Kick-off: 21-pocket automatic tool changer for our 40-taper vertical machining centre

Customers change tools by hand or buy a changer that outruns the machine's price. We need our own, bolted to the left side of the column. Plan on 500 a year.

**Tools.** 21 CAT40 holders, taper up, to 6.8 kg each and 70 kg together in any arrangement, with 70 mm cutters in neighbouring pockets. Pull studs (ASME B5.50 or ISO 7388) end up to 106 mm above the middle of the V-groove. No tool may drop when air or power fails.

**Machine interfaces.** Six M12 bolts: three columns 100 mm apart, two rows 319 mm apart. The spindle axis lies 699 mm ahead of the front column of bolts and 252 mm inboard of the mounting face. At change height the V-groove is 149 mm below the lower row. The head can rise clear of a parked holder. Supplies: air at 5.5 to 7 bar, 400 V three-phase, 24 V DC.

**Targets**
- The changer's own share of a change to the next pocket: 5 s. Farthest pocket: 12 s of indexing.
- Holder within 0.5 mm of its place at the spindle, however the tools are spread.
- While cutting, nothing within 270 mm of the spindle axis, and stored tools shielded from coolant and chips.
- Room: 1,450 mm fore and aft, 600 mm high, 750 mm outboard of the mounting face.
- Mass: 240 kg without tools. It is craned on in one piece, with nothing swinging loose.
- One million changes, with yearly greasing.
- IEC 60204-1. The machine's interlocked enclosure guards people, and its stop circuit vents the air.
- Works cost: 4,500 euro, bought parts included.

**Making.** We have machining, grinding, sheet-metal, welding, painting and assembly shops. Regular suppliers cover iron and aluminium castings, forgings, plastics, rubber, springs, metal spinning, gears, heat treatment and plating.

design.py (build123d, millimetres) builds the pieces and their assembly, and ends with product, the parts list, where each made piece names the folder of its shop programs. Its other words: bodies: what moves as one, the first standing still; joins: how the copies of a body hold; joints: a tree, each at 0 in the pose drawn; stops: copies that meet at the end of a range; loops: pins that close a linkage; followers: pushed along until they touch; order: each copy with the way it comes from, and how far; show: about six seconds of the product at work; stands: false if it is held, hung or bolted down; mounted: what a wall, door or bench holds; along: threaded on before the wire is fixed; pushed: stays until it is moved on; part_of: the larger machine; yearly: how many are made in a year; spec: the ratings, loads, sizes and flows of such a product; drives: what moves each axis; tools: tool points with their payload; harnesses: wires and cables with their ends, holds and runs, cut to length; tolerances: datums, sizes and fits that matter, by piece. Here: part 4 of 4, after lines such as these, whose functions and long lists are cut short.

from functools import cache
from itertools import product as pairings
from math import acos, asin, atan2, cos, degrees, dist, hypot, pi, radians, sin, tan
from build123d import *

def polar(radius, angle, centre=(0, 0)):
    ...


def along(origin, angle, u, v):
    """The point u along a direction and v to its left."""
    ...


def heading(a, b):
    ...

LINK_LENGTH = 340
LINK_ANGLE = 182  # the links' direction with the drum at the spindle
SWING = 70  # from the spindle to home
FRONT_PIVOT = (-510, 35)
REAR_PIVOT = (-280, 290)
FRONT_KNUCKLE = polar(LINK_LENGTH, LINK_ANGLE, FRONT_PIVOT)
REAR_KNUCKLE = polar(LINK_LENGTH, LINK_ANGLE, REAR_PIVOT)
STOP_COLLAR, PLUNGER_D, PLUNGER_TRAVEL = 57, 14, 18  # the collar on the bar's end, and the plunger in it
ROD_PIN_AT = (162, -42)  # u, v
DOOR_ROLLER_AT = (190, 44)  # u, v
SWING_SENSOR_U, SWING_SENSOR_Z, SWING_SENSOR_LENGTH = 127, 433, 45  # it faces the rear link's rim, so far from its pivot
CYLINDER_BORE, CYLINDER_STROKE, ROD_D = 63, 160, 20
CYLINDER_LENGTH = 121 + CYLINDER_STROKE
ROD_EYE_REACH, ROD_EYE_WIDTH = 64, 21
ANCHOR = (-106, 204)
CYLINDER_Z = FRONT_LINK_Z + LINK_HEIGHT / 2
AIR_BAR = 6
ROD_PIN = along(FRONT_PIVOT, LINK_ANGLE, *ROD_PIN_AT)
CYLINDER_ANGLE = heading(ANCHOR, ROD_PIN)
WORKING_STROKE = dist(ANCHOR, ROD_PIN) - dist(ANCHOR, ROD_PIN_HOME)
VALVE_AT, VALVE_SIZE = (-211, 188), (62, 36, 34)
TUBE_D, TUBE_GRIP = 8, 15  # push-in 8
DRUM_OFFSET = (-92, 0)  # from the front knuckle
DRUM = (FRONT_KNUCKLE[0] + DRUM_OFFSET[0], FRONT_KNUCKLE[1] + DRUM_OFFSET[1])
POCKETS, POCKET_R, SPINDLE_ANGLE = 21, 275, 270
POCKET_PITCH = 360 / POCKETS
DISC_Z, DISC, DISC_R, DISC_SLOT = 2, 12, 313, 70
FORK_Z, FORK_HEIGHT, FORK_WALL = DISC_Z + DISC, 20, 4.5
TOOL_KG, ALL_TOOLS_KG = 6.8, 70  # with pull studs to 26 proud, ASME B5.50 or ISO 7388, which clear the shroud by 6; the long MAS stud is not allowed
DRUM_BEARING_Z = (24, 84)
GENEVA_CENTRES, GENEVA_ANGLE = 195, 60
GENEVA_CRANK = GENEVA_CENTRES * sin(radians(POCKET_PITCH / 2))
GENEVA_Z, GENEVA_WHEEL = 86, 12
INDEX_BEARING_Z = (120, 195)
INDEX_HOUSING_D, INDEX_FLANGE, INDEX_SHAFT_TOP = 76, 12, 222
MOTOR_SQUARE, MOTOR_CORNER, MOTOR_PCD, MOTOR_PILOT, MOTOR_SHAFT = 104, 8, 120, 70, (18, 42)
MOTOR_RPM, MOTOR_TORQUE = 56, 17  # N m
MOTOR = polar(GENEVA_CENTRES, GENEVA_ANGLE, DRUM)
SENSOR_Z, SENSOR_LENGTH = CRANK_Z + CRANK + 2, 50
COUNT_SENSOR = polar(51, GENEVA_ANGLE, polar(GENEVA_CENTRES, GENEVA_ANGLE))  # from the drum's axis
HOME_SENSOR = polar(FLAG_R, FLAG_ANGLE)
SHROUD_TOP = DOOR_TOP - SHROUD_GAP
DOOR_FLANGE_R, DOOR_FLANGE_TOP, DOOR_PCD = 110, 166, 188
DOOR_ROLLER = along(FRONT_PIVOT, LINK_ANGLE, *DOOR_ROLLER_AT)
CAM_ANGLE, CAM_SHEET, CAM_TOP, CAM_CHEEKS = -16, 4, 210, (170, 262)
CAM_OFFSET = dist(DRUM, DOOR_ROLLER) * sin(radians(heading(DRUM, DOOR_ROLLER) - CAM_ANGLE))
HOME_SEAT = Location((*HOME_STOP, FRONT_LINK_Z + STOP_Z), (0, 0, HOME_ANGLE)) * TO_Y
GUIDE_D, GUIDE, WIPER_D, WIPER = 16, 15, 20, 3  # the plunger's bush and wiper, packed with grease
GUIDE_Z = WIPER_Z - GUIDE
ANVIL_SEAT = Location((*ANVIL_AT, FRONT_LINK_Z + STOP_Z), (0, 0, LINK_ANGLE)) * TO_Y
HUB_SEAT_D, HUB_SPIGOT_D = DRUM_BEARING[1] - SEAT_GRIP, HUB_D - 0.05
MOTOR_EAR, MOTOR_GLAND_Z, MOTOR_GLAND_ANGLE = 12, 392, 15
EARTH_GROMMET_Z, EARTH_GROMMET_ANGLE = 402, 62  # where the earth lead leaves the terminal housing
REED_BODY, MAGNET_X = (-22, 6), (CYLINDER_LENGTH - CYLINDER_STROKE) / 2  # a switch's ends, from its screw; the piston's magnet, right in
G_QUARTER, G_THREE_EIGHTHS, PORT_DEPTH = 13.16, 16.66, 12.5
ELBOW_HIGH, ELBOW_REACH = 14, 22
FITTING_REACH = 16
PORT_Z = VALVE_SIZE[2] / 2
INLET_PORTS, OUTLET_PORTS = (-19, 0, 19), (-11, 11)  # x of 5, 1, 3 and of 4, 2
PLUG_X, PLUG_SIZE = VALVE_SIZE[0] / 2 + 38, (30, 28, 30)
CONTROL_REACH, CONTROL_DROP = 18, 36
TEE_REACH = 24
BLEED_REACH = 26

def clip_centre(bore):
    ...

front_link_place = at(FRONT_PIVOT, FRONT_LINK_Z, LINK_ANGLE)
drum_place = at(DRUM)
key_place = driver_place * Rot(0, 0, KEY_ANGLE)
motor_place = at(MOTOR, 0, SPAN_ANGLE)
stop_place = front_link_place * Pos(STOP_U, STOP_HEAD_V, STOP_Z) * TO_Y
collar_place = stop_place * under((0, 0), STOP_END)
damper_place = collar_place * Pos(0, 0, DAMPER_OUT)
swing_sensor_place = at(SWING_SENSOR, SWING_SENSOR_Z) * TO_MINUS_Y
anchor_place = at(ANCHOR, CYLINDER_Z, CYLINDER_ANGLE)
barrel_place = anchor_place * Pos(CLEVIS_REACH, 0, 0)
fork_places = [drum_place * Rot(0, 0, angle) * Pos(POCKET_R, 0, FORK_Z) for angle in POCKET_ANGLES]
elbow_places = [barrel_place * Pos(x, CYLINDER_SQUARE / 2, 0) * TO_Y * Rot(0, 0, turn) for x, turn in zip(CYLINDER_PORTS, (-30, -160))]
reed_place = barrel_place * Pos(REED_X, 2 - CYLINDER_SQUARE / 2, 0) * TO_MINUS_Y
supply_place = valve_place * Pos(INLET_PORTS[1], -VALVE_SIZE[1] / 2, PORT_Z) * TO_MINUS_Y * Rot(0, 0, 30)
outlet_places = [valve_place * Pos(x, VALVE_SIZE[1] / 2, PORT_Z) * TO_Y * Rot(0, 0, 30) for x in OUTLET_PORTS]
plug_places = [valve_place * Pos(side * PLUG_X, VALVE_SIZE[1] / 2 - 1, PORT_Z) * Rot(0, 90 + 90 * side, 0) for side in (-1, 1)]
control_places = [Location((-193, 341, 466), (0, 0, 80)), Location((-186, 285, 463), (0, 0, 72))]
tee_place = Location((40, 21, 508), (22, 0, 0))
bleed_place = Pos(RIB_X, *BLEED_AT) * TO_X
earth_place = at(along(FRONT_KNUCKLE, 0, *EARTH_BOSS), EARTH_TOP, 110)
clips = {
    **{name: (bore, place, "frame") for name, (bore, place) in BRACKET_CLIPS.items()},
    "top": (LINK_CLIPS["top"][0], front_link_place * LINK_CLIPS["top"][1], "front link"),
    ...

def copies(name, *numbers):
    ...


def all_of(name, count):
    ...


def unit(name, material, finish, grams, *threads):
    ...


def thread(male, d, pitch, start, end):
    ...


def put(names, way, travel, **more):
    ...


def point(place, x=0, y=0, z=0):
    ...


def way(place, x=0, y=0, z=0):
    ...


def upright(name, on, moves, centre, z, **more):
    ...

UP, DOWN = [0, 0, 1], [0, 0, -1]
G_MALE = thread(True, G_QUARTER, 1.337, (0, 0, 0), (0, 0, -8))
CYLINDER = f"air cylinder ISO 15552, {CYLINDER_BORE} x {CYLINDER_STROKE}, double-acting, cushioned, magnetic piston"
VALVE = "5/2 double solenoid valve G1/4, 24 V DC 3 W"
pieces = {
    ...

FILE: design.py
    "Cylinder rod": unit(CYLINDER, "steel", "chrome", 820, thread(True, 16, 1.5, (0, 0, 0), (32, 0, 0))),

    "Cylinder clevis": unit("rear clevis ISO 15552 MP2, size 63", "aluminium", "aluminium", 260),
    "Rod eye": unit("rod end M16x1.5, bore 16", "steel", "zinc steel", 210, thread(False, 16, 1.5, (-ROD_EYE_REACH, 0, 0), (28 - ROD_EYE_REACH, 0, 0))),
    "Reed switch": unit("cylinder reed switch 24 V DC, with lead", "PA6", "black plastic", 10),
    "Cylinder elbow": unit("push-in elbow G3/8 x 8", "brass", "chrome", 35, thread(True, G_THREE_EIGHTHS, 1.337, (0, 0, 0), (0, 0, -8))),
    "Valve": unit(VALVE, "aluminium", "aluminium", 170,
                  *[thread(False, G_QUARTER, 1.337, (x, side * VALVE_SIZE[1] / 2, PORT_Z), (x, side * (VALVE_SIZE[1] / 2 - 10), PORT_Z))
                    for ports, side in ((INLET_PORTS, -1), (OUTLET_PORTS, 1)) for x in ports]),
    "Solenoid": unit(VALVE, "PA6", "#34373f plastic", 110,
                     thread(False, 3, 0.5, (PLUG_X - VALVE_SIZE[0] / 2, 1 - VALVE_SIZE[1] / 2, PORT_Z), (PLUG_X - VALVE_SIZE[0] / 2, VALVE_SIZE[1] / 2 - 1, PORT_Z))),
    "Coil plug": unit("coil plug EN 175301-803 with suppressor", "PA6", "#3c404a plastic", 25),
    "Valve fitting": unit("push-in fitting G1/4 x 8", "brass", "chrome", 18, G_MALE),
    "Silencer": unit("sintered bronze silencer G1/4", "sintered bronze", "brass", 14, G_MALE),
    "Speed control": unit("quick exhaust valve with throttle and silencer, push-in 8", "brass", "chrome", 90),
    "Angled speed control": unit("quick exhaust valve with throttle, nipple, elbow and silencer, push-in 8", "brass", "chrome", 120),
    **{f"Clip {bore}": unit(f"P-clip {bore} x 12 for M5", "PA6", "black plastic", 1) for bore, _, _ in clips.values()},
    "Supply tee": unit("push-in tee 8", "brass", "chrome", 45),
    "Bleed valve": unit("push-button bleed valve, push-in 8, M8 stud", "brass", "chrome", 45, thread(True, 8, 1.25, (0, 0, 0), (0, 0, -10))),
    **{name: {"bought": size} for name, size in {
        "Pivot screw": "ISO4762 M5x20", "Clevis screw": "ISO4762 M8x25", "Valve screw": "ISO4762 M4x45", "Shroud screw": "ISO7380 M6x10",
        "Door screw": "ISO7380 M5x12", "Arm screw": "ISO4762 M6x20", "Cam screw": "ISO7380 M6x10", "Axle bolt": "ISO10642 M16x40", "Disc screw": "ISO4762 M8x20",
        "Fork screw": "ISO4762 M6x16", "Strap screw": "ISO4762 M8x20", "Wheel screw": "ISO4762 M8x25", "Motor screw": "ISO4762 M8x40",
        "Cover screw": "ISO7380 M5x10", "Stay screw": "ISO4762 M8x20", "Guard screw": "ISO4762 M8x25", "Guard nut": "ISO7040 M8", "Roller nut": "ISO4032 M6",
        "Rod nut": "ISO4035 M16x1.5", "Sensor nut": "ISO4035 M12x1", "Swing sensor nut": "ISO4035 M8x1", "Dowel": "ISO2338 8x20", "Pin set screw": "ISO4026 M6x10",
        "Reed screw": "ISO4762 M3x10", "Plug screw": "ISO4762 M3x35", "Clip screw": "ISO7380 M5x10", "Earth screw": "ISO7380 M5x10", "Anchor clip": "DIN6799 12"}.items()},
}


def at_pivot(k, *names):
    return [copy for name in names for copy in copies(name, 2 * k - 1, 2 * k)]


def pin_side(k):
    """What turns with the outer lugs of pivot k."""
    return [*at_pivot(k, "Pivot pin", "Pivot shim", "Pivot seal", "Pivot bearing cone"), *copies("Pivot screw", *range(6 * k - 5, 6 * k + 1))]


def cup_side(k):
    return at_pivot(k, "Pivot bearing cup", "Bearing cover", "Grease nipple")


bodies = {
    "frame": ["Column bracket-1", *cup_side(1), *pin_side(4), "Stop pad-2", "Swing sensor-1", "Swing sensor nut-1", "Transit strap-1", *all_of("Strap screw", 2)],
    "front link": ["Swing link-1", *pin_side(1), *cup_side(2), "Stop bar-1", "Stop shim-1", "Stop collar-1", "Plunger bush-1", "Plunger wiper-1", "Collar breather-1",
                   "Shock absorber case-1", "Door roller-1", "Rod pin-1", "Pin set screw-2"],
    "plunger": ["Stop plunger-1"],
    "absorber rod": ["Shock absorber rod-1"],
    "rear link": ["Swing link-2", *pin_side(3), *cup_side(4)],
    "carrier": ["Carrier-1", *pin_side(2), *cup_side(3), "Stop pad-1", "Shroud sleeve-1", "Dowel-1", "Shroud-1", *all_of("Shroud screw", 6), *all_of("Proximity sensor", 2),
                *all_of("Sensor nut", 4), "Axle-1", "Axle washer-1", "Axle bolt-1", *all_of("Drum bearing inner", 2), "Drum spacer-1", "Drum locknut-1",
                "Index housing-1", *all_of("Index bearing outer", 2), "Gearmotor case-1", *all_of("Motor screw", 4), "Motor cover-1", *all_of("Cover screw", 2), "Earth washer-1", "Earth screw-1",
                *all_of("Guard stay", 2), *all_of("Stay screw", 2), "Guard-1", *all_of("Guard screw", 2), *all_of("Guard nut", 2)],
    "door": ["Door hub-1", "Door bush-1", "Door-1", *all_of("Door screw", 6), "Door arm-1", *all_of("Arm screw", 2), "Door cam-1", *all_of("Cam screw", 2)],
    "drum": ["Drum hub-1", "Hub cap-1", *all_of("Drum bearing outer", 2), "Tool disc-1", *all_of("Disc screw", 6), *copies("Dowel", 2, 3), *all_of("Tool fork", POCKETS),
             *all_of("Fork spring", POCKETS), *all_of("Fork sleeve", 2 * POCKETS), *all_of("Fork screw", 2 * POCKETS), "Geneva wheel-1", *all_of("Wheel screw", 6), "Pocket flag-1"],
    "driver": ["Geneva driver-1", "Geneva roller-1", "Roller nut-1", *all_of("Index bearing inner", 2), "Index spacer-1", "Index locknut-1", "Gearmotor shaft-1", "Motor key-1"],
    "cylinder": ["Cylinder barrel-1", "Cylinder clevis-1", *all_of("Clevis screw", 4), *all_of("Cylinder elbow", 2), "Reed switch-1", "Reed screw-1"],
    "rod": ["Cylinder rod-1", "Rod eye-1", "Rod nut-1"],
}
CLIP_COPY = {}
for number, (name, (bore, _, body)) in enumerate(clips.items(), 1):
    CLIP_COPY[name] = f"Clip {bore}-{1 + sum(other.startswith(f'Clip {bore}-') for other in CLIP_COPY.values())}"
    bodies[body] += [CLIP_COPY[name], f"Clip screw-{number}"]

CUP_HOUSINGS = ["Column bracket-1", "Swing link-1", "Carrier-1", "Swing link-2"]
# Screws, studs and nuts that have no lock of their own are set with medium thread lock
# The supply tee and both speed controls have no join: their collets grip the tubes, on which they hang
joins = [
    *[[name, housing, "press"] for k, housing in enumerate(CUP_HOUSINGS, 1) for name in at_pivot(k, "Pivot bearing cup", "Bearing cover")],
    *[[name, "Drum hub-1", "press"] for name in (*all_of("Drum bearing outer", 2), *copies("Dowel", 2, 3), "Hub cap-1")],
    *[[name, "Index housing-1", "press"] for name in all_of("Index bearing outer", 2)],
    ["Dowel-1", "Shroud sleeve-1", "press"], ["Door bush-1", "Door hub-1", "press"], ["Motor key-1", "Gearmotor shaft-1", "press"],
    ["Stop pad-1", "Carrier-1", "press"], ["Stop pad-2", "Column bracket-1", "press"],
    ["Plunger bush-1", "Stop collar-1", "press"], ["Plunger wiper-1", "Stop collar-1", "press"],
    *[[sleeve, f"Tool fork-{k}", "press"] for k in range(1, POCKETS + 1) for sleeve in copies("Fork sleeve", 2 * k - 1, 2 * k)],
]


def door_angle(swing):
    """Where the roller holds the door's cam after that much swing."""
    knuckle = polar(LINK_LENGTH, LINK_ANGLE - swing, FRONT_PIVOT)
    drum, roller = along(knuckle, 0, *DRUM_OFFSET), along(FRONT_PIVOT, LINK_ANGLE - swing, *DOOR_ROLLER_AT)
    return heading(drum, roller) - degrees(asin(CAM_OFFSET / dist(drum, roller))) - CAM_ANGLE


CYLINDER_SWAY = [(heading(ANCHOR, along(FRONT_PIVOT, LINK_ANGLE - swing, *ROD_PIN_AT)) - CYLINDER_ANGLE + 180) % 360 - 180 for swing in range(SWING + 1)]
joints = [
    upright("swing", "frame", "front link", FRONT_PIVOT, CYLINDER_Z, range=[-SWING, 0]),
    upright("knuckle", "front link", "carrier", FRONT_KNUCKLE, CYLINDER_Z, range=[0, SWING]),
    upright("rear swing", "frame", "rear link", REAR_PIVOT, CYLINDER_Z, range=[-SWING, 0]),
    upright("sway", "frame", "cylinder", ANCHOR, CYLINDER_Z, range=[round(min(CYLINDER_SWAY), 2), 0]),
    {"name": "stroke", "type": "slide", "on": "cylinder", "moves": "rod", "at": point(barrel_place, CYLINDER_LENGTH), "axis": [*polar(1, CYLINDER_ANGLE), 0], "range": [-WORKING_STROKE, 0]},
    {"name": "plunge", "type": "slide", "on": "front link", "moves": "plunger", "at": point(collar_place, z=GUIDE_Z + GUIDE / 2), "axis": way(collar_place, z=1), "range": [0, PLUNGER_TRAVEL]},
    {"name": "damper", "type": "slide", "on": "front link", "moves": "absorber rod", "at": point(damper_place), "axis": way(damper_place, z=1), "range": [0, PLUNGER_TRAVEL]},
    upright("door", "carrier", "door", DRUM, DOOR_FLANGE_TOP, range=[round(door_angle(SWING), 2), 0]),
    upright("index", "carrier", "driver", MOTOR, INDEX_BEARING_Z[1]),
    upright("drum", "carrier", "drum", DRUM, DRUM_BEARING_Z[1]),
]


def fit_bearings(k):
    upper, lower = 2 * k - 1, 2 * k
    return [put([f"Pivot bearing cup-{upper}", f"Pivot bearing cone-{upper}"], UP, 20), put([f"Pivot bearing cup-{lower}", f"Pivot bearing cone-{lower}"], DOWN, 20),
            put(f"Pivot seal-{upper}", UP, 10), put(f"Pivot seal-{lower}", DOWN, 10), put(f"Bearing cover-{upper}", DOWN, 15), put(f"Bearing cover-{lower}", UP, 15),
            put(f"Grease nipple-{upper}", DOWN, 10), put(f"Grease nipple-{lower}", UP, 10)]


def fit_pins(k):
    return [put(f"Pivot shim-{2 * k - 1}", UP, 10), put(f"Pivot pin-{2 * k - 1}", UP, 55), put(copies("Pivot screw", *range(6 * k - 5, 6 * k - 2)), UP, 20),
            put(f"Pivot shim-{2 * k}", DOWN, 10), put(f"Pivot pin-{2 * k}", DOWN, 55), put(copies("Pivot screw", *range(6 * k - 2, 6 * k + 1)), DOWN, 20)]


def fit_clips(*on):
    # The clips go on before the harnesses; on the bench each is closed round its cable first
    return [put(copy, way(place, z=1), 14) for number, (name, (_, place, body)) in enumerate(clips.items(), 1) if body in on
            for copy in (CLIP_COPY[name], f"Clip screw-{number}")]


AHEAD, BEHIND, INWARD = way(anchor_place, 1), way(anchor_place, -1), way(collar_place, z=1)
order = [
    {"put": ["Column bracket-1"]}, *fit_bearings(1), put("Stop pad-2", way(HOME_SEAT, z=1), 25), put("Swing sensor-1", [0, 1, 0], 50), put("Swing sensor nut-1", [0, 1, 0], 35),
    {"group": "cylinder", "steps": [
        {"put": ["Cylinder barrel-1", "Cylinder rod-1"]}, put("Cylinder clevis-1", BEHIND, 20), put(all_of("Clevis screw", 4), BEHIND, 30),
        put("Rod nut-1", AHEAD, 40), put("Rod eye-1", AHEAD, 35), put(all_of("Cylinder elbow", 2), way(anchor_place, 0, 1), 12), put("Reed switch-1", way(anchor_place, 0, -1), 10),
        put("Reed screw-1", way(anchor_place, 0, -1), 15), *fit_clips("cylinder")]},
    {"put": ["@cylinder"], "path": [way(anchor_place, 30), [0, 250, 0]]}, {"put": ["Anchor pin-1"], "path": [[0, 0, -78], [60, 0, 0]]},
    put("Anchor clip-1", [1, 0, 0], 25), put("Pin set screw-1", [1, 0, 0], 20),
    {"group": "front link", "steps": [{"put": ["Swing link-1"]}, *fit_bearings(2), put("Door roller-1", DOWN, 30)]},
    put("@front link", [-1, -0.3, 0], 150), *fit_pins(1), put("Rod pin-1", UP, 70), put("Pin set screw-2", way(front_link_place, 0, -1), 20),
    {"group": "collar", "steps": [
        {"put": ["Stop collar-1"]}, put("Plunger bush-1", INWARD, 25), put("Plunger wiper-1", INWARD, 10), put("Stop plunger-1", way(collar_place, z=-1), 65),
        put("Collar breather-1", way(collar_place, 1), 10)]},
    {"group": "stop", "steps": [
        {"put": ["Stop bar-1"]}, put("Stop shim-1", INWARD, 110), put(["Shock absorber case-1", "Shock absorber rod-1"], INWARD, 85), put("@collar", INWARD, 25)]},
    put("@stop", way(stop_place, z=1), 170),
    {"group": "rear link", "steps": [{"put": ["Swing link-2"]}, *fit_bearings(4)]},
    put("@rear link", [0, 1, 0], 150), *fit_pins(4),
    {"group": "carrier", "steps": [{"put": ["Carrier-1"]}, *fit_bearings(3), put("Stop pad-1", way(ANVIL_SEAT, z=1), 25), *fit_clips("carrier")]},
    put("@carrier", [-1, 0.5, 0], 200), *fit_pins(2), *fit_pins(3), put("Transit strap-1", DOWN, 20), put(all_of("Strap screw", 2), DOWN, 25),
    {"group": "door", "steps": [
        {"put": ["Door hub-1"]}, put("Door bush-1", DOWN, 45), put("Door-1", DOWN, 20), put(all_of("Door screw", 6), DOWN, 15),
        put("Door arm-1", UP, 30), put(all_of("Arm screw", 2), UP, 25), put("Door cam-1", UP, 30), put(all_of("Cam screw", 2), UP, 45)]},
    {"group": "shroud", "steps": [
        {"put": ["Shroud sleeve-1"]}, put("Dowel-1", UP, 15), put("Shroud-1", DOWN, 20), put(all_of("Shroud screw", 6), DOWN, 15),
        put(all_of("Proximity sensor", 2), UP, 40), put(copies("Sensor nut", 1, 3), UP, 30), put(copies("Sensor nut", 2, 4), DOWN, 30), put("@door", UP, 200)]},
    put("@shroud", DOWN, 60), put("Axle-1", DOWN, 270), put("Axle washer-1", UP, 20), put("Axle bolt-1", UP, 45),
    {"group": "index housing", "steps": [
        {"put": ["Index housing-1"]}, put(["Index bearing inner-1", "Index bearing outer-1"], DOWN, 20), put("Index spacer-1", UP, 115),
        put(["Index bearing inner-2", "Index bearing outer-2"], UP, 45)]},
    put("@index housing", UP, 130),
    {"group": "driver", "steps": [{"put": ["Geneva driver-1"]}, put("Geneva roller-1", DOWN, 20), put("Roller nut-1", UP, 10)]},
    put("@driver", DOWN, 230), put("Index locknut-1", UP, 35),
    {"group": "gearmotor", "steps": [{"put": ["Gearmotor case-1", "Gearmotor shaft-1"]}, put("Motor key-1", way(key_place, 1), 10)]},
    put("@gearmotor", UP, 60), put(all_of("Motor screw", 4), UP, 280),
    {"put": ["Motor cover-1"], "path": [[0, 0, 3], [-130, 0, 0]]}, put(all_of("Cover screw", 2), UP, 12), put("Earth washer-1", UP, 12), put("Earth screw-1", UP, 12),
    *[{"group": f"fork {k}", "steps": [{"put": [f"Tool fork-{k}"]}, put(copies("Fork sleeve", 2 * k - 1, 2 * k), UP, 25), put(f"Fork spring-{k}", DOWN, 25)]} for k in range(1, POCKETS + 1)],
    {"group": "disc", "steps": [
        {"put": ["Tool disc-1"]}, *[put(f"@fork {k}", UP, 15) for k in range(1, POCKETS + 1)], put(all_of("Fork screw", 2 * POCKETS), UP, 20)]},
    {"group": "drum", "steps": [
        {"put": ["Drum hub-1"]}, put(["Drum bearing inner-1", "Drum bearing outer-1"], DOWN, 45), put("Drum spacer-1", UP, 65),
        put(["Drum bearing inner-2", "Drum bearing outer-2"], UP, 25), put("Dowel-3", UP, 15), put("Geneva wheel-1", UP, 25), put(all_of("Wheel screw", 6), UP, 30),
        put("Pocket flag-1", UP, 15), put("Dowel-2", DOWN, 15), put("@disc", DOWN, 40), put(all_of("Disc screw", 6), DOWN, 25)]},
    put("@drum", DOWN, 130), put("Drum locknut-1", DOWN, 30), put("Hub cap-1", DOWN, 15),
    put(all_of("Guard stay", 2), UP, 20), put(all_of("Stay screw", 2), UP, 20), {"put": all_of("Guard screw", 2), "path": [[30, 0, 0], [0, 0, 30]]},
    put("Guard-1", [-1, 0, 0], 120), put(all_of("Guard nut", 2), [-1, 0, 0], 20),
    {"group": "valve", "steps": [
        {"put": ["Valve-1", *all_of("Solenoid", 2)]}, put(["Valve fitting-1", *all_of("Silencer", 2)], [0, -1, 0], 15),
        put([*copies("Valve fitting", 2, 3), *all_of("Coil plug", 2)], [0, 1, 0], 15), put(all_of("Plug screw", 2), [0, 1, 0], 40)]},
    put("@valve", UP, 40), put(all_of("Valve screw", 2), UP, 50), put("Bleed valve-1", [1, 0, 0], 20),
    *[put(name, UP, 60) for name in ("Speed control-1", "Angled speed control-1", "Supply tee-1")],
    *fit_clips("frame", "front link", "rear link"),
]


def end(copy, by, place, at, out, **more):
    return {"on": copy, "by": by, "at": point(place, *at), "out": way(place, *out), **more}


def open_end(at, out):
    return {"by": "open", "at": at, "out": out}


def held(name):
    bore, place, _ = clips[name]
    return {"by": CLIP_COPY[name], "at": point(place, *clip_centre(bore)), "along": way(place, 1)}


def tube(name, start, finish, length, *way_points):
    return {"name": name, "ends": {"a": start, "b": finish}, "runs": [["a", length, *way_points, "b"]],
            "cables": [{"kind": "yellow PU hose 8x6", "d": TUBE_D, "from": "a", "to": "b"}]}


def cable(kind, d, colour, start, finish, *cores):
    return {"kind": f"{colour} {kind}", "d": d, "from": start, "to": finish,
            "cores": [[net, str(pin), str(pin), shade, amps] for pin, (net, shade, amps) in enumerate(cores, 1)]}


def sensor_cores(signal):
    return ("+24V", "brown", 0.02), ("0V", "blue", 0.02), (signal, "black", 0.01)


def fitting_end(number, place):
    return end(f"Valve fitting-{number}", "fitting", place, (0, 0, FITTING_REACH), (0, 0, 1))


def elbow_end(number):
    return end(f"Cylinder elbow-{number}", "fitting", elbow_places[number - 1], (ELBOW_REACH, 0, ELBOW_HIGH), (1, 0, 0))


CONTROLS = list(zip(("Speed control-1", "Angled speed control-1"), control_places))
control_in = [end(copy, "fitting", place, (-CONTROL_REACH, 0, 0), (-1, 0, 0)) for copy, place in CONTROLS]
control_out = [end(copy, "fitting", place, (0, 0, -CONTROL_DROP), DOWN) for copy, place in CONTROLS]
tee_top, tee_foot, tee_branch = (end("Supply tee-1", "fitting", tee_place, [TEE_REACH * v for v in out], out) for out in (UP, DOWN, (-1, 0, 0)))

# Supplies, all from the machine's cabinet, which holds the isolator, stop circuit, contactors and control; the machine's interlocked enclosure guards the swing:
#   air, 6 bar, from the machine's lockable dump valve, regulator and soft start; its stop circuit vents the line, and both cylinder ends with it,
#     and the control lets the head move only while "at home" is on, or to change a tool while "at spindle" is
#     supply tube, tee, valve port 1; port 4 to the rear cap (swing in), port 2 to the front cap (home); bleed valve on the tee
#   400 V three-phase, 0.45 A: motor protective switch, reversing contactors, drum lead, gearmotor, which has a thermal switch in its star point
#     and a rectifier for its brake; PE goes on by the earth lead to the carrier
#   24 V DC, fused at 2 A, 0.13 A each: two outputs, coil leads, the valve's "in" and "home" coils
#   24 V DC, 0.02 A each: four inputs; count and pocket-one sensors by the drum lead, swing sensor ("at spindle") and reed switch ("at home") by their own leads
#     the control stops the motor as "count" comes on, and lets the arm swing or the head come down only while it stays on: the drum is then locked
harnesses = [
    tube("Supply tube", tee_top, open_end(point(tee_place, z=TEE_REACH + 46), way(tee_place, z=-1)), 46),
    tube("Valve feed", tee_branch, fitting_end(1, supply_place), 292, [-42, 29, 503], [-111, 46, 492], [-168, 74, 480], [-204, 114, 467]),
    tube("Bleed tube", tee_foot, end("Bleed valve-1", "fitting", bleed_place, (0, 0, BLEED_REACH), UP), 186, [30, 44, 456], [4, 55, 403], [-25, 55, 352]),
    tube("Port 4 tube", fitting_end(2, outlet_places[0]), control_in[0], 107, [-212, 272, 465]),
    tube("Port 2 tube", fitting_end(3, outlet_places[1]), control_in[1], 47),
    tube("Rear cap tube", control_out[0], elbow_end(1), 570, [-165, 320, 394], [-112, 258, 386], [-82, 190, 386], [-92, 110, 384], [-140, 68, 384], [-198, 76, 380], [-208, 116, 370]),
    tube("Front cap tube", control_out[1], elbow_end(2), 560, [-165, 262, 402], [-116, 202, 402], [-104, 130, 402], [-140, 56, 402], [-230, 52, 394], [-296, 98, 370]),
    {"name": "Coil leads",
     "ends": {"a": open_end([200, 22, 214], [-1, 0.6, 0]), "b": open_end([204, -8, 212], [-1, 0.6, 0]),
              **{name: end(f"Coil plug-{k}", "lead", plug_places[k - 1], (PLUG_SIZE[0] / 2 + 10, PLUG_SIZE[1] / 2, 0), (1, 0, 0)) for k, name in ((1, "in"), (2, "home"))}},
     "holds": {"clip": held("coils"), "fork": {"at": [-20, 52, 232], "along": [1, 0, -0.3]}},
     "runs": [["in", 395, [-239, 216, 480], [-242, 195, 490], [-260, 164, 484], [-290, 144, 468], [-306, 109, 458], [-304, 64, 454], [-276, 38, 454], [-215, 38, 456], [-175, 62, 454], "clip"],
              ["home", 475, [-183, 222, 481], [-179, 243, 497], [-176, 272, 496], [-145, 302, 484], [-96, 286, 476], [-68, 250, 473], [-73, 216, 471], [-118, 156, 468], [-150, 115, 464],
               [-165, 82, 455], "clip"],
              ["clip", 305, [-104, 36, 452], [-84, 32, 420], [-76, 34, 340], [-60, 42, 260], "fork"],
              ["fork", 240, [67, 62, 222], [134, 56, 212], "a"], ["fork", 250, [67, 48, 218], [140, 32, 210], "b"]],
     "cables": [cable("2x0.5 cable", 5, "black", "in", "a", ("IN", "brown", 0.13), ("0V", "blue", 0.13)),
                cable("2x0.5 cable", 5, "black", "home", "b", ("HOME", "brown", 0.13), ("0V", "blue", 0.13))]},
    {"name": "Swing leads",
     "ends": {"a": open_end([-308, 32, 456], [-1, 0, 0.3]), "b": open_end([-440, -10, 250], [0, 0, 1]),
              "home": end("Reed switch-1", "lead", reed_place, (REED_BODY[0], 0, 3), (-1, 0, 0)), "in": end("Swing sensor-1", "lead", swing_sensor_place, (0, 0, SWING_SENSOR_LENGTH), UP)},
     "holds": {"cap": held("cap"), "clip": held("horn"), "fork": {"at": [-512, 60, 494], "along": [-0.3, -1, 0]}},
     "runs": [["home", 32, "cap"], ["in", 320, [-396, 218, 426], [-365, 222, 402], [-300, 250, 385], [-235, 252, 362], [-190, 238, 346], "cap"],
              ["cap", 500, [-132, 262, 348], [-185, 295, 370], [-218, 320, 415], [-250, 335, 468], [-296, 319, 484], [-345, 262, 488], "clip"],
              ["clip", 170, [-470, 135, 490], "fork"],
              ["fork", 255, [-495, 22, 494], [-455, 30, 492], [-400, 30, 488], [-345, 31, 482], "a"], ["fork", 330, [-512, 5, 490], [-490, -22, 430], [-462, -16, 320], "b"]],
     "cables": [cable("2x0.14 cable", 3, "brown", "home", "a", ("+24V", "brown", 0.02), ("AT HOME", "blue", 0.02)),
                cable("3x0.14 cable", 3, "brown", "in", "b", *sensor_cores("AT SPINDLE"))]},
    {"name": "Drum lead",
     "ends": {"motor": end("Gearmotor case-1", "lead", motor_place * Rot(0, 0, MOTOR_GLAND_ANGLE), (MOTOR_SQUARE / 2 + 20, 0, MOTOR_GLAND_Z), (1, 0, 0)),
              **{name: end(f"Proximity sensor-{k}", "lead", drum_place, (*where, SENSOR_Z + SENSOR_LENGTH), UP) for k, name, where in ((1, "count", COUNT_SENSOR), (2, "one", HOME_SENSOR))},
              "a": open_end([-280, -521, 42], [0.05, 1, 0.1]), "b": open_end([-273, -520, 42], [-0.25, 1, 0.1]), "c": open_end([-286, -520, 42], [0.3, 1, 0.1])},
     "holds": {**{name: held(name) for name in ("under", "web", "bar", "face", "top", "plate")}, "fork": {"at": [-563, 80, 476], "along": [0, 1, 0.1]},
               "tail": {"at": [-279, -490, 45], "along": [0, 1, 0.1]}},
     "runs": [["count", 135, [-790, 238, 188], [-745, 230, 191], "under"], ["one", 340, [-930, 170, 186], [-830, 262, 184], [-750, 246, 191], "under"],
              {"via": ["under", 230, [-685, 173, 200], [-697, 148, 240], [-741, 129, 292], "web", 200, [-758, 104, 410], [-726, 124, 458], "bar"], "cover": "sleeve"},
              ["bar", 480, [-637, 221, 464], [-585, 255, 486], [-552, 225, 494], [-556, 152, 490], "fork"],
              ["motor", 340, [-770, 312, 378], [-700, 342, 325], [-620, 344, 288], "face"],
              ["face", 630, [-490, 348, 345], [-466, 350, 415], [-474, 330, 468], [-515, 270, 484], [-548, 180, 486], "fork"],
              {"via": ["fork", 55, "top", 392, [-556, -30, 468], [-512, -46, 425], [-486, -46, 351], [-458, -30, 278], "plate",
                       608, [-380, -25, 140], [-336, -85, 76], [-320, -160, 65], [-332, -258, 53], [-298, -371, 51], [-280, -456, 48], "tail"], "cover": "braid"},
              *[["tail", 31, name] for name in "abc"]],
     "cables": [cable("4x0.75 screened flexible cable", 7, "black", "motor", "a", ("U", "black", 0.45), ("V", "brown", 0.45), ("W", "grey", 0.45), ("PE", "green-yellow", 0)),
                cable("3x0.25 flexible cable", 4, "yellow", "count", "b", *sensor_cores("COUNT")),
                cable("3x0.25 flexible cable", 4, "brown", "one", "c", *sensor_cores("POCKET 1"))]},
    {"name": "Earth lead", "after": "@gearmotor",
     "ends": {"motor": end("Gearmotor case-1", "lead", motor_place * Rot(0, 0, EARTH_GROMMET_ANGLE), (MOTOR_SQUARE / 2 + 3, 0, EARTH_GROMMET_Z), (1, 0, 0)),
              "deck": end("Carrier-1", "ring M5", earth_place, (0, 0, 0), (1, 0, 0), row=UP)},
     "runs": [["motor", 265, [-866, 278, 400], [-852, 296, 384], [-826, 294, 350], [-804, 286, 290], [-792, 280, 242], "deck"]],
     "wires": [["PE", "motor.1", "deck.1", "1.5 mm2 green-yellow"]]},
]


def indexing(start, finish, steps=20):
    entry = 90 + POCKET_PITCH / 2
    cranks = [0, *[entry + k * (360 - 2 * entry) / steps for k in range(steps + 1)], 360][::1 if finish > start else -1]
    moves = []
    for before, crank in zip(cranks, cranks[1:]):
        roller = polar(GENEVA_CRANK, min(max(crank, entry), 360 - entry), (GENEVA_CENTRES, 0))
        pose = {"index": min(start, finish) + crank, "drum": heading((0, 0), roller) - POCKET_PITCH * (0.5 + min(start, finish) / 360)}
        moves.append({"move": {joint: round(angle, 3) for joint, angle in pose.items()}, "seconds": round(abs(crank - before) / 6 / MOTOR_RPM, 3), "steady": True})
    return moves


PUSH_N = AIR_BAR / 10 * pi * CYLINDER_BORE ** 2 / 4
PULL_N = PUSH_N * (1 - (ROD_D / CYLINDER_BORE) ** 2)
product = {
    "name": "21-pocket swing-in automatic tool changer",
    "yearly": 500,
    "part_of": "vertical machining centre",
    "stands": False,
    "mounted": ["Column bracket-1"],
    "pieces": pieces,
    "bodies": bodies,
    "joins": joins,
    "joints": joints,
    "loops": [
        {"between": ["carrier", "rear link"], "at": [*REAR_KNUCKLE, CYLINDER_Z], "axis": UP},
        {"between": ["rod", "front link"], "at": [*ROD_PIN, CYLINDER_Z], "axis": UP},
        {"between": ["door", "front link"], "type": "slot", "at": [*DOOR_ROLLER, CAM_TOP - 5], "axis": UP, "along": [*polar(1, CAM_ANGLE), 0]},
    ],
    "stops": [
        {"joint": "swing", "at": 0, "between": ["Stop collar-1", "Stop pad-1"]},
        {"joint": "swing", "at": -SWING, "between": ["Stop collar-1", "Stop pad-2"]},
        {"joint": "plunge", "at": PLUNGER_TRAVEL, "between": ["Stop plunger-1", "Stop collar-1"]},
    ],
    "followers": [
        {"joint": "drum", "between": ["Geneva wheel-1", "Geneva roller-1"], "pushed": True},
        {"joint": "plunge", "between": ["Stop plunger-1", "Stop pad-1", "Stop pad-2"], "toward": 1},
        {"joint": "damper", "between": ["Shock absorber rod-1", "Stop plunger-1"], "toward": 1},
    ],
    "drives": [
        # The throttles set the piston's speed. The 185 kg of arm and full drum enter the cylinder's cushion with 11 J, and the shock absorber brakes the last 40 of
        # the pocket's way; with the cushion wide open it meets 21 J and 18 J of the cylinder's work. The pull off the tool takes 56 % of what 6 bar gives
        {"joint": "stroke", "by": ["Cylinder barrel-1", "Cylinder rod-1"], "rated": round(PULL_N), "peak": round(PUSH_N), "speed": 100, "brake": False},
        {"joint": "index", "by": ["Gearmotor case-1", "Gearmotor shaft-1"], "rated": MOTOR_TORQUE, "peak": 30, "speed": 6 * MOTOR_RPM, "brake": True},
    ],
    "tools": [{"on": "Tool fork-1", "at": point(fork_places[0], z=FORK_HEIGHT / 2), "payload_kg": TOOL_KG}],
    # The hub's spigots centre wheel and disc
    "tolerances": {
        "Drum hub": {"features": [{"at": [HUB_SPIGOT_D / 2, 0, z], "size": "h7"} for z in (DISC_Z + DISC / 2, GENEVA_Z + GENEVA_WHEEL / 2)]},
    },
    "order": order,
    "harnesses": harnesses,
    "show": [
        *indexing(0, 360),
        {"move": {"stroke": -WORKING_STROKE}, "seconds": 1.6},
        *indexing(360, 0),
        {"move": {"stroke": 0}, "seconds": 1.6},
    ],
    "spec": {
        "size": [1306, 680, 533],
        "grams": 210000,
        "volts": 400,
        "watts": 125,  # the ratings of the gearmotor, one coil and the sensors
        "mates": [
            ["Tool fork-1", "CAT40 holder fork", point(fork_places[0], z=FORK_HEIGHT / 2), UP],
            ["Column bracket-1", "holes 100 x 319"],
            ["Supply tee-1", "push-in 8", tee_top["at"], tee_top["out"]],
            ["Cylinder barrel-1", "ISO cylinder 63", point(barrel_place), BEHIND],
            ["Geneva driver-1", "keyed hub 18", [*MOTOR, INDEX_SHAFT_TOP], UP],
            ["Drum hub-1", "housing seat 6208"],
            ["Axle-1", "shaft seat 6208"],
            ["Index housing-1", "housing seat 6007"],
            ["Shroud-1", "sensor bracket M12", [*along(DRUM, 0, *COUNT_SENSOR), SHROUD_TOP], UP],
        ],
        "work": [
            {"drive": "stroke", "by": "fluid", "out": "swing", "travel": SWING, "newtons": 200 * LINK_LENGTH, "rated": round(PULL_N)},
            {"drive": "index", "by": "motor", "out": "drum", "travel": round(POCKET_PITCH, 1), "newtons": 38000, "rated": 1000 * MOTOR_TORQUE},
        ],
        # The way to the rear cap; with the valve shifted the air goes likewise to the front cap
        "flows": [{"of": "air", "bar": AIR_BAR, "in": point(tee_place, z=TEE_REACH - 2), "out": point(elbow_places[0], z=-6), "bore": 4}],
        "loads": [
            {"on": "Tool fork-1", "newtons": round(9.81 * TOOL_KG), "way": DOWN, "at": point(fork_places[0], z=FORK_HEIGHT / 2)},
            {"on": "Tool disc-1", "newtons": round(9.81 * ALL_TOOLS_KG), "way": DOWN},
        ],
    },
}
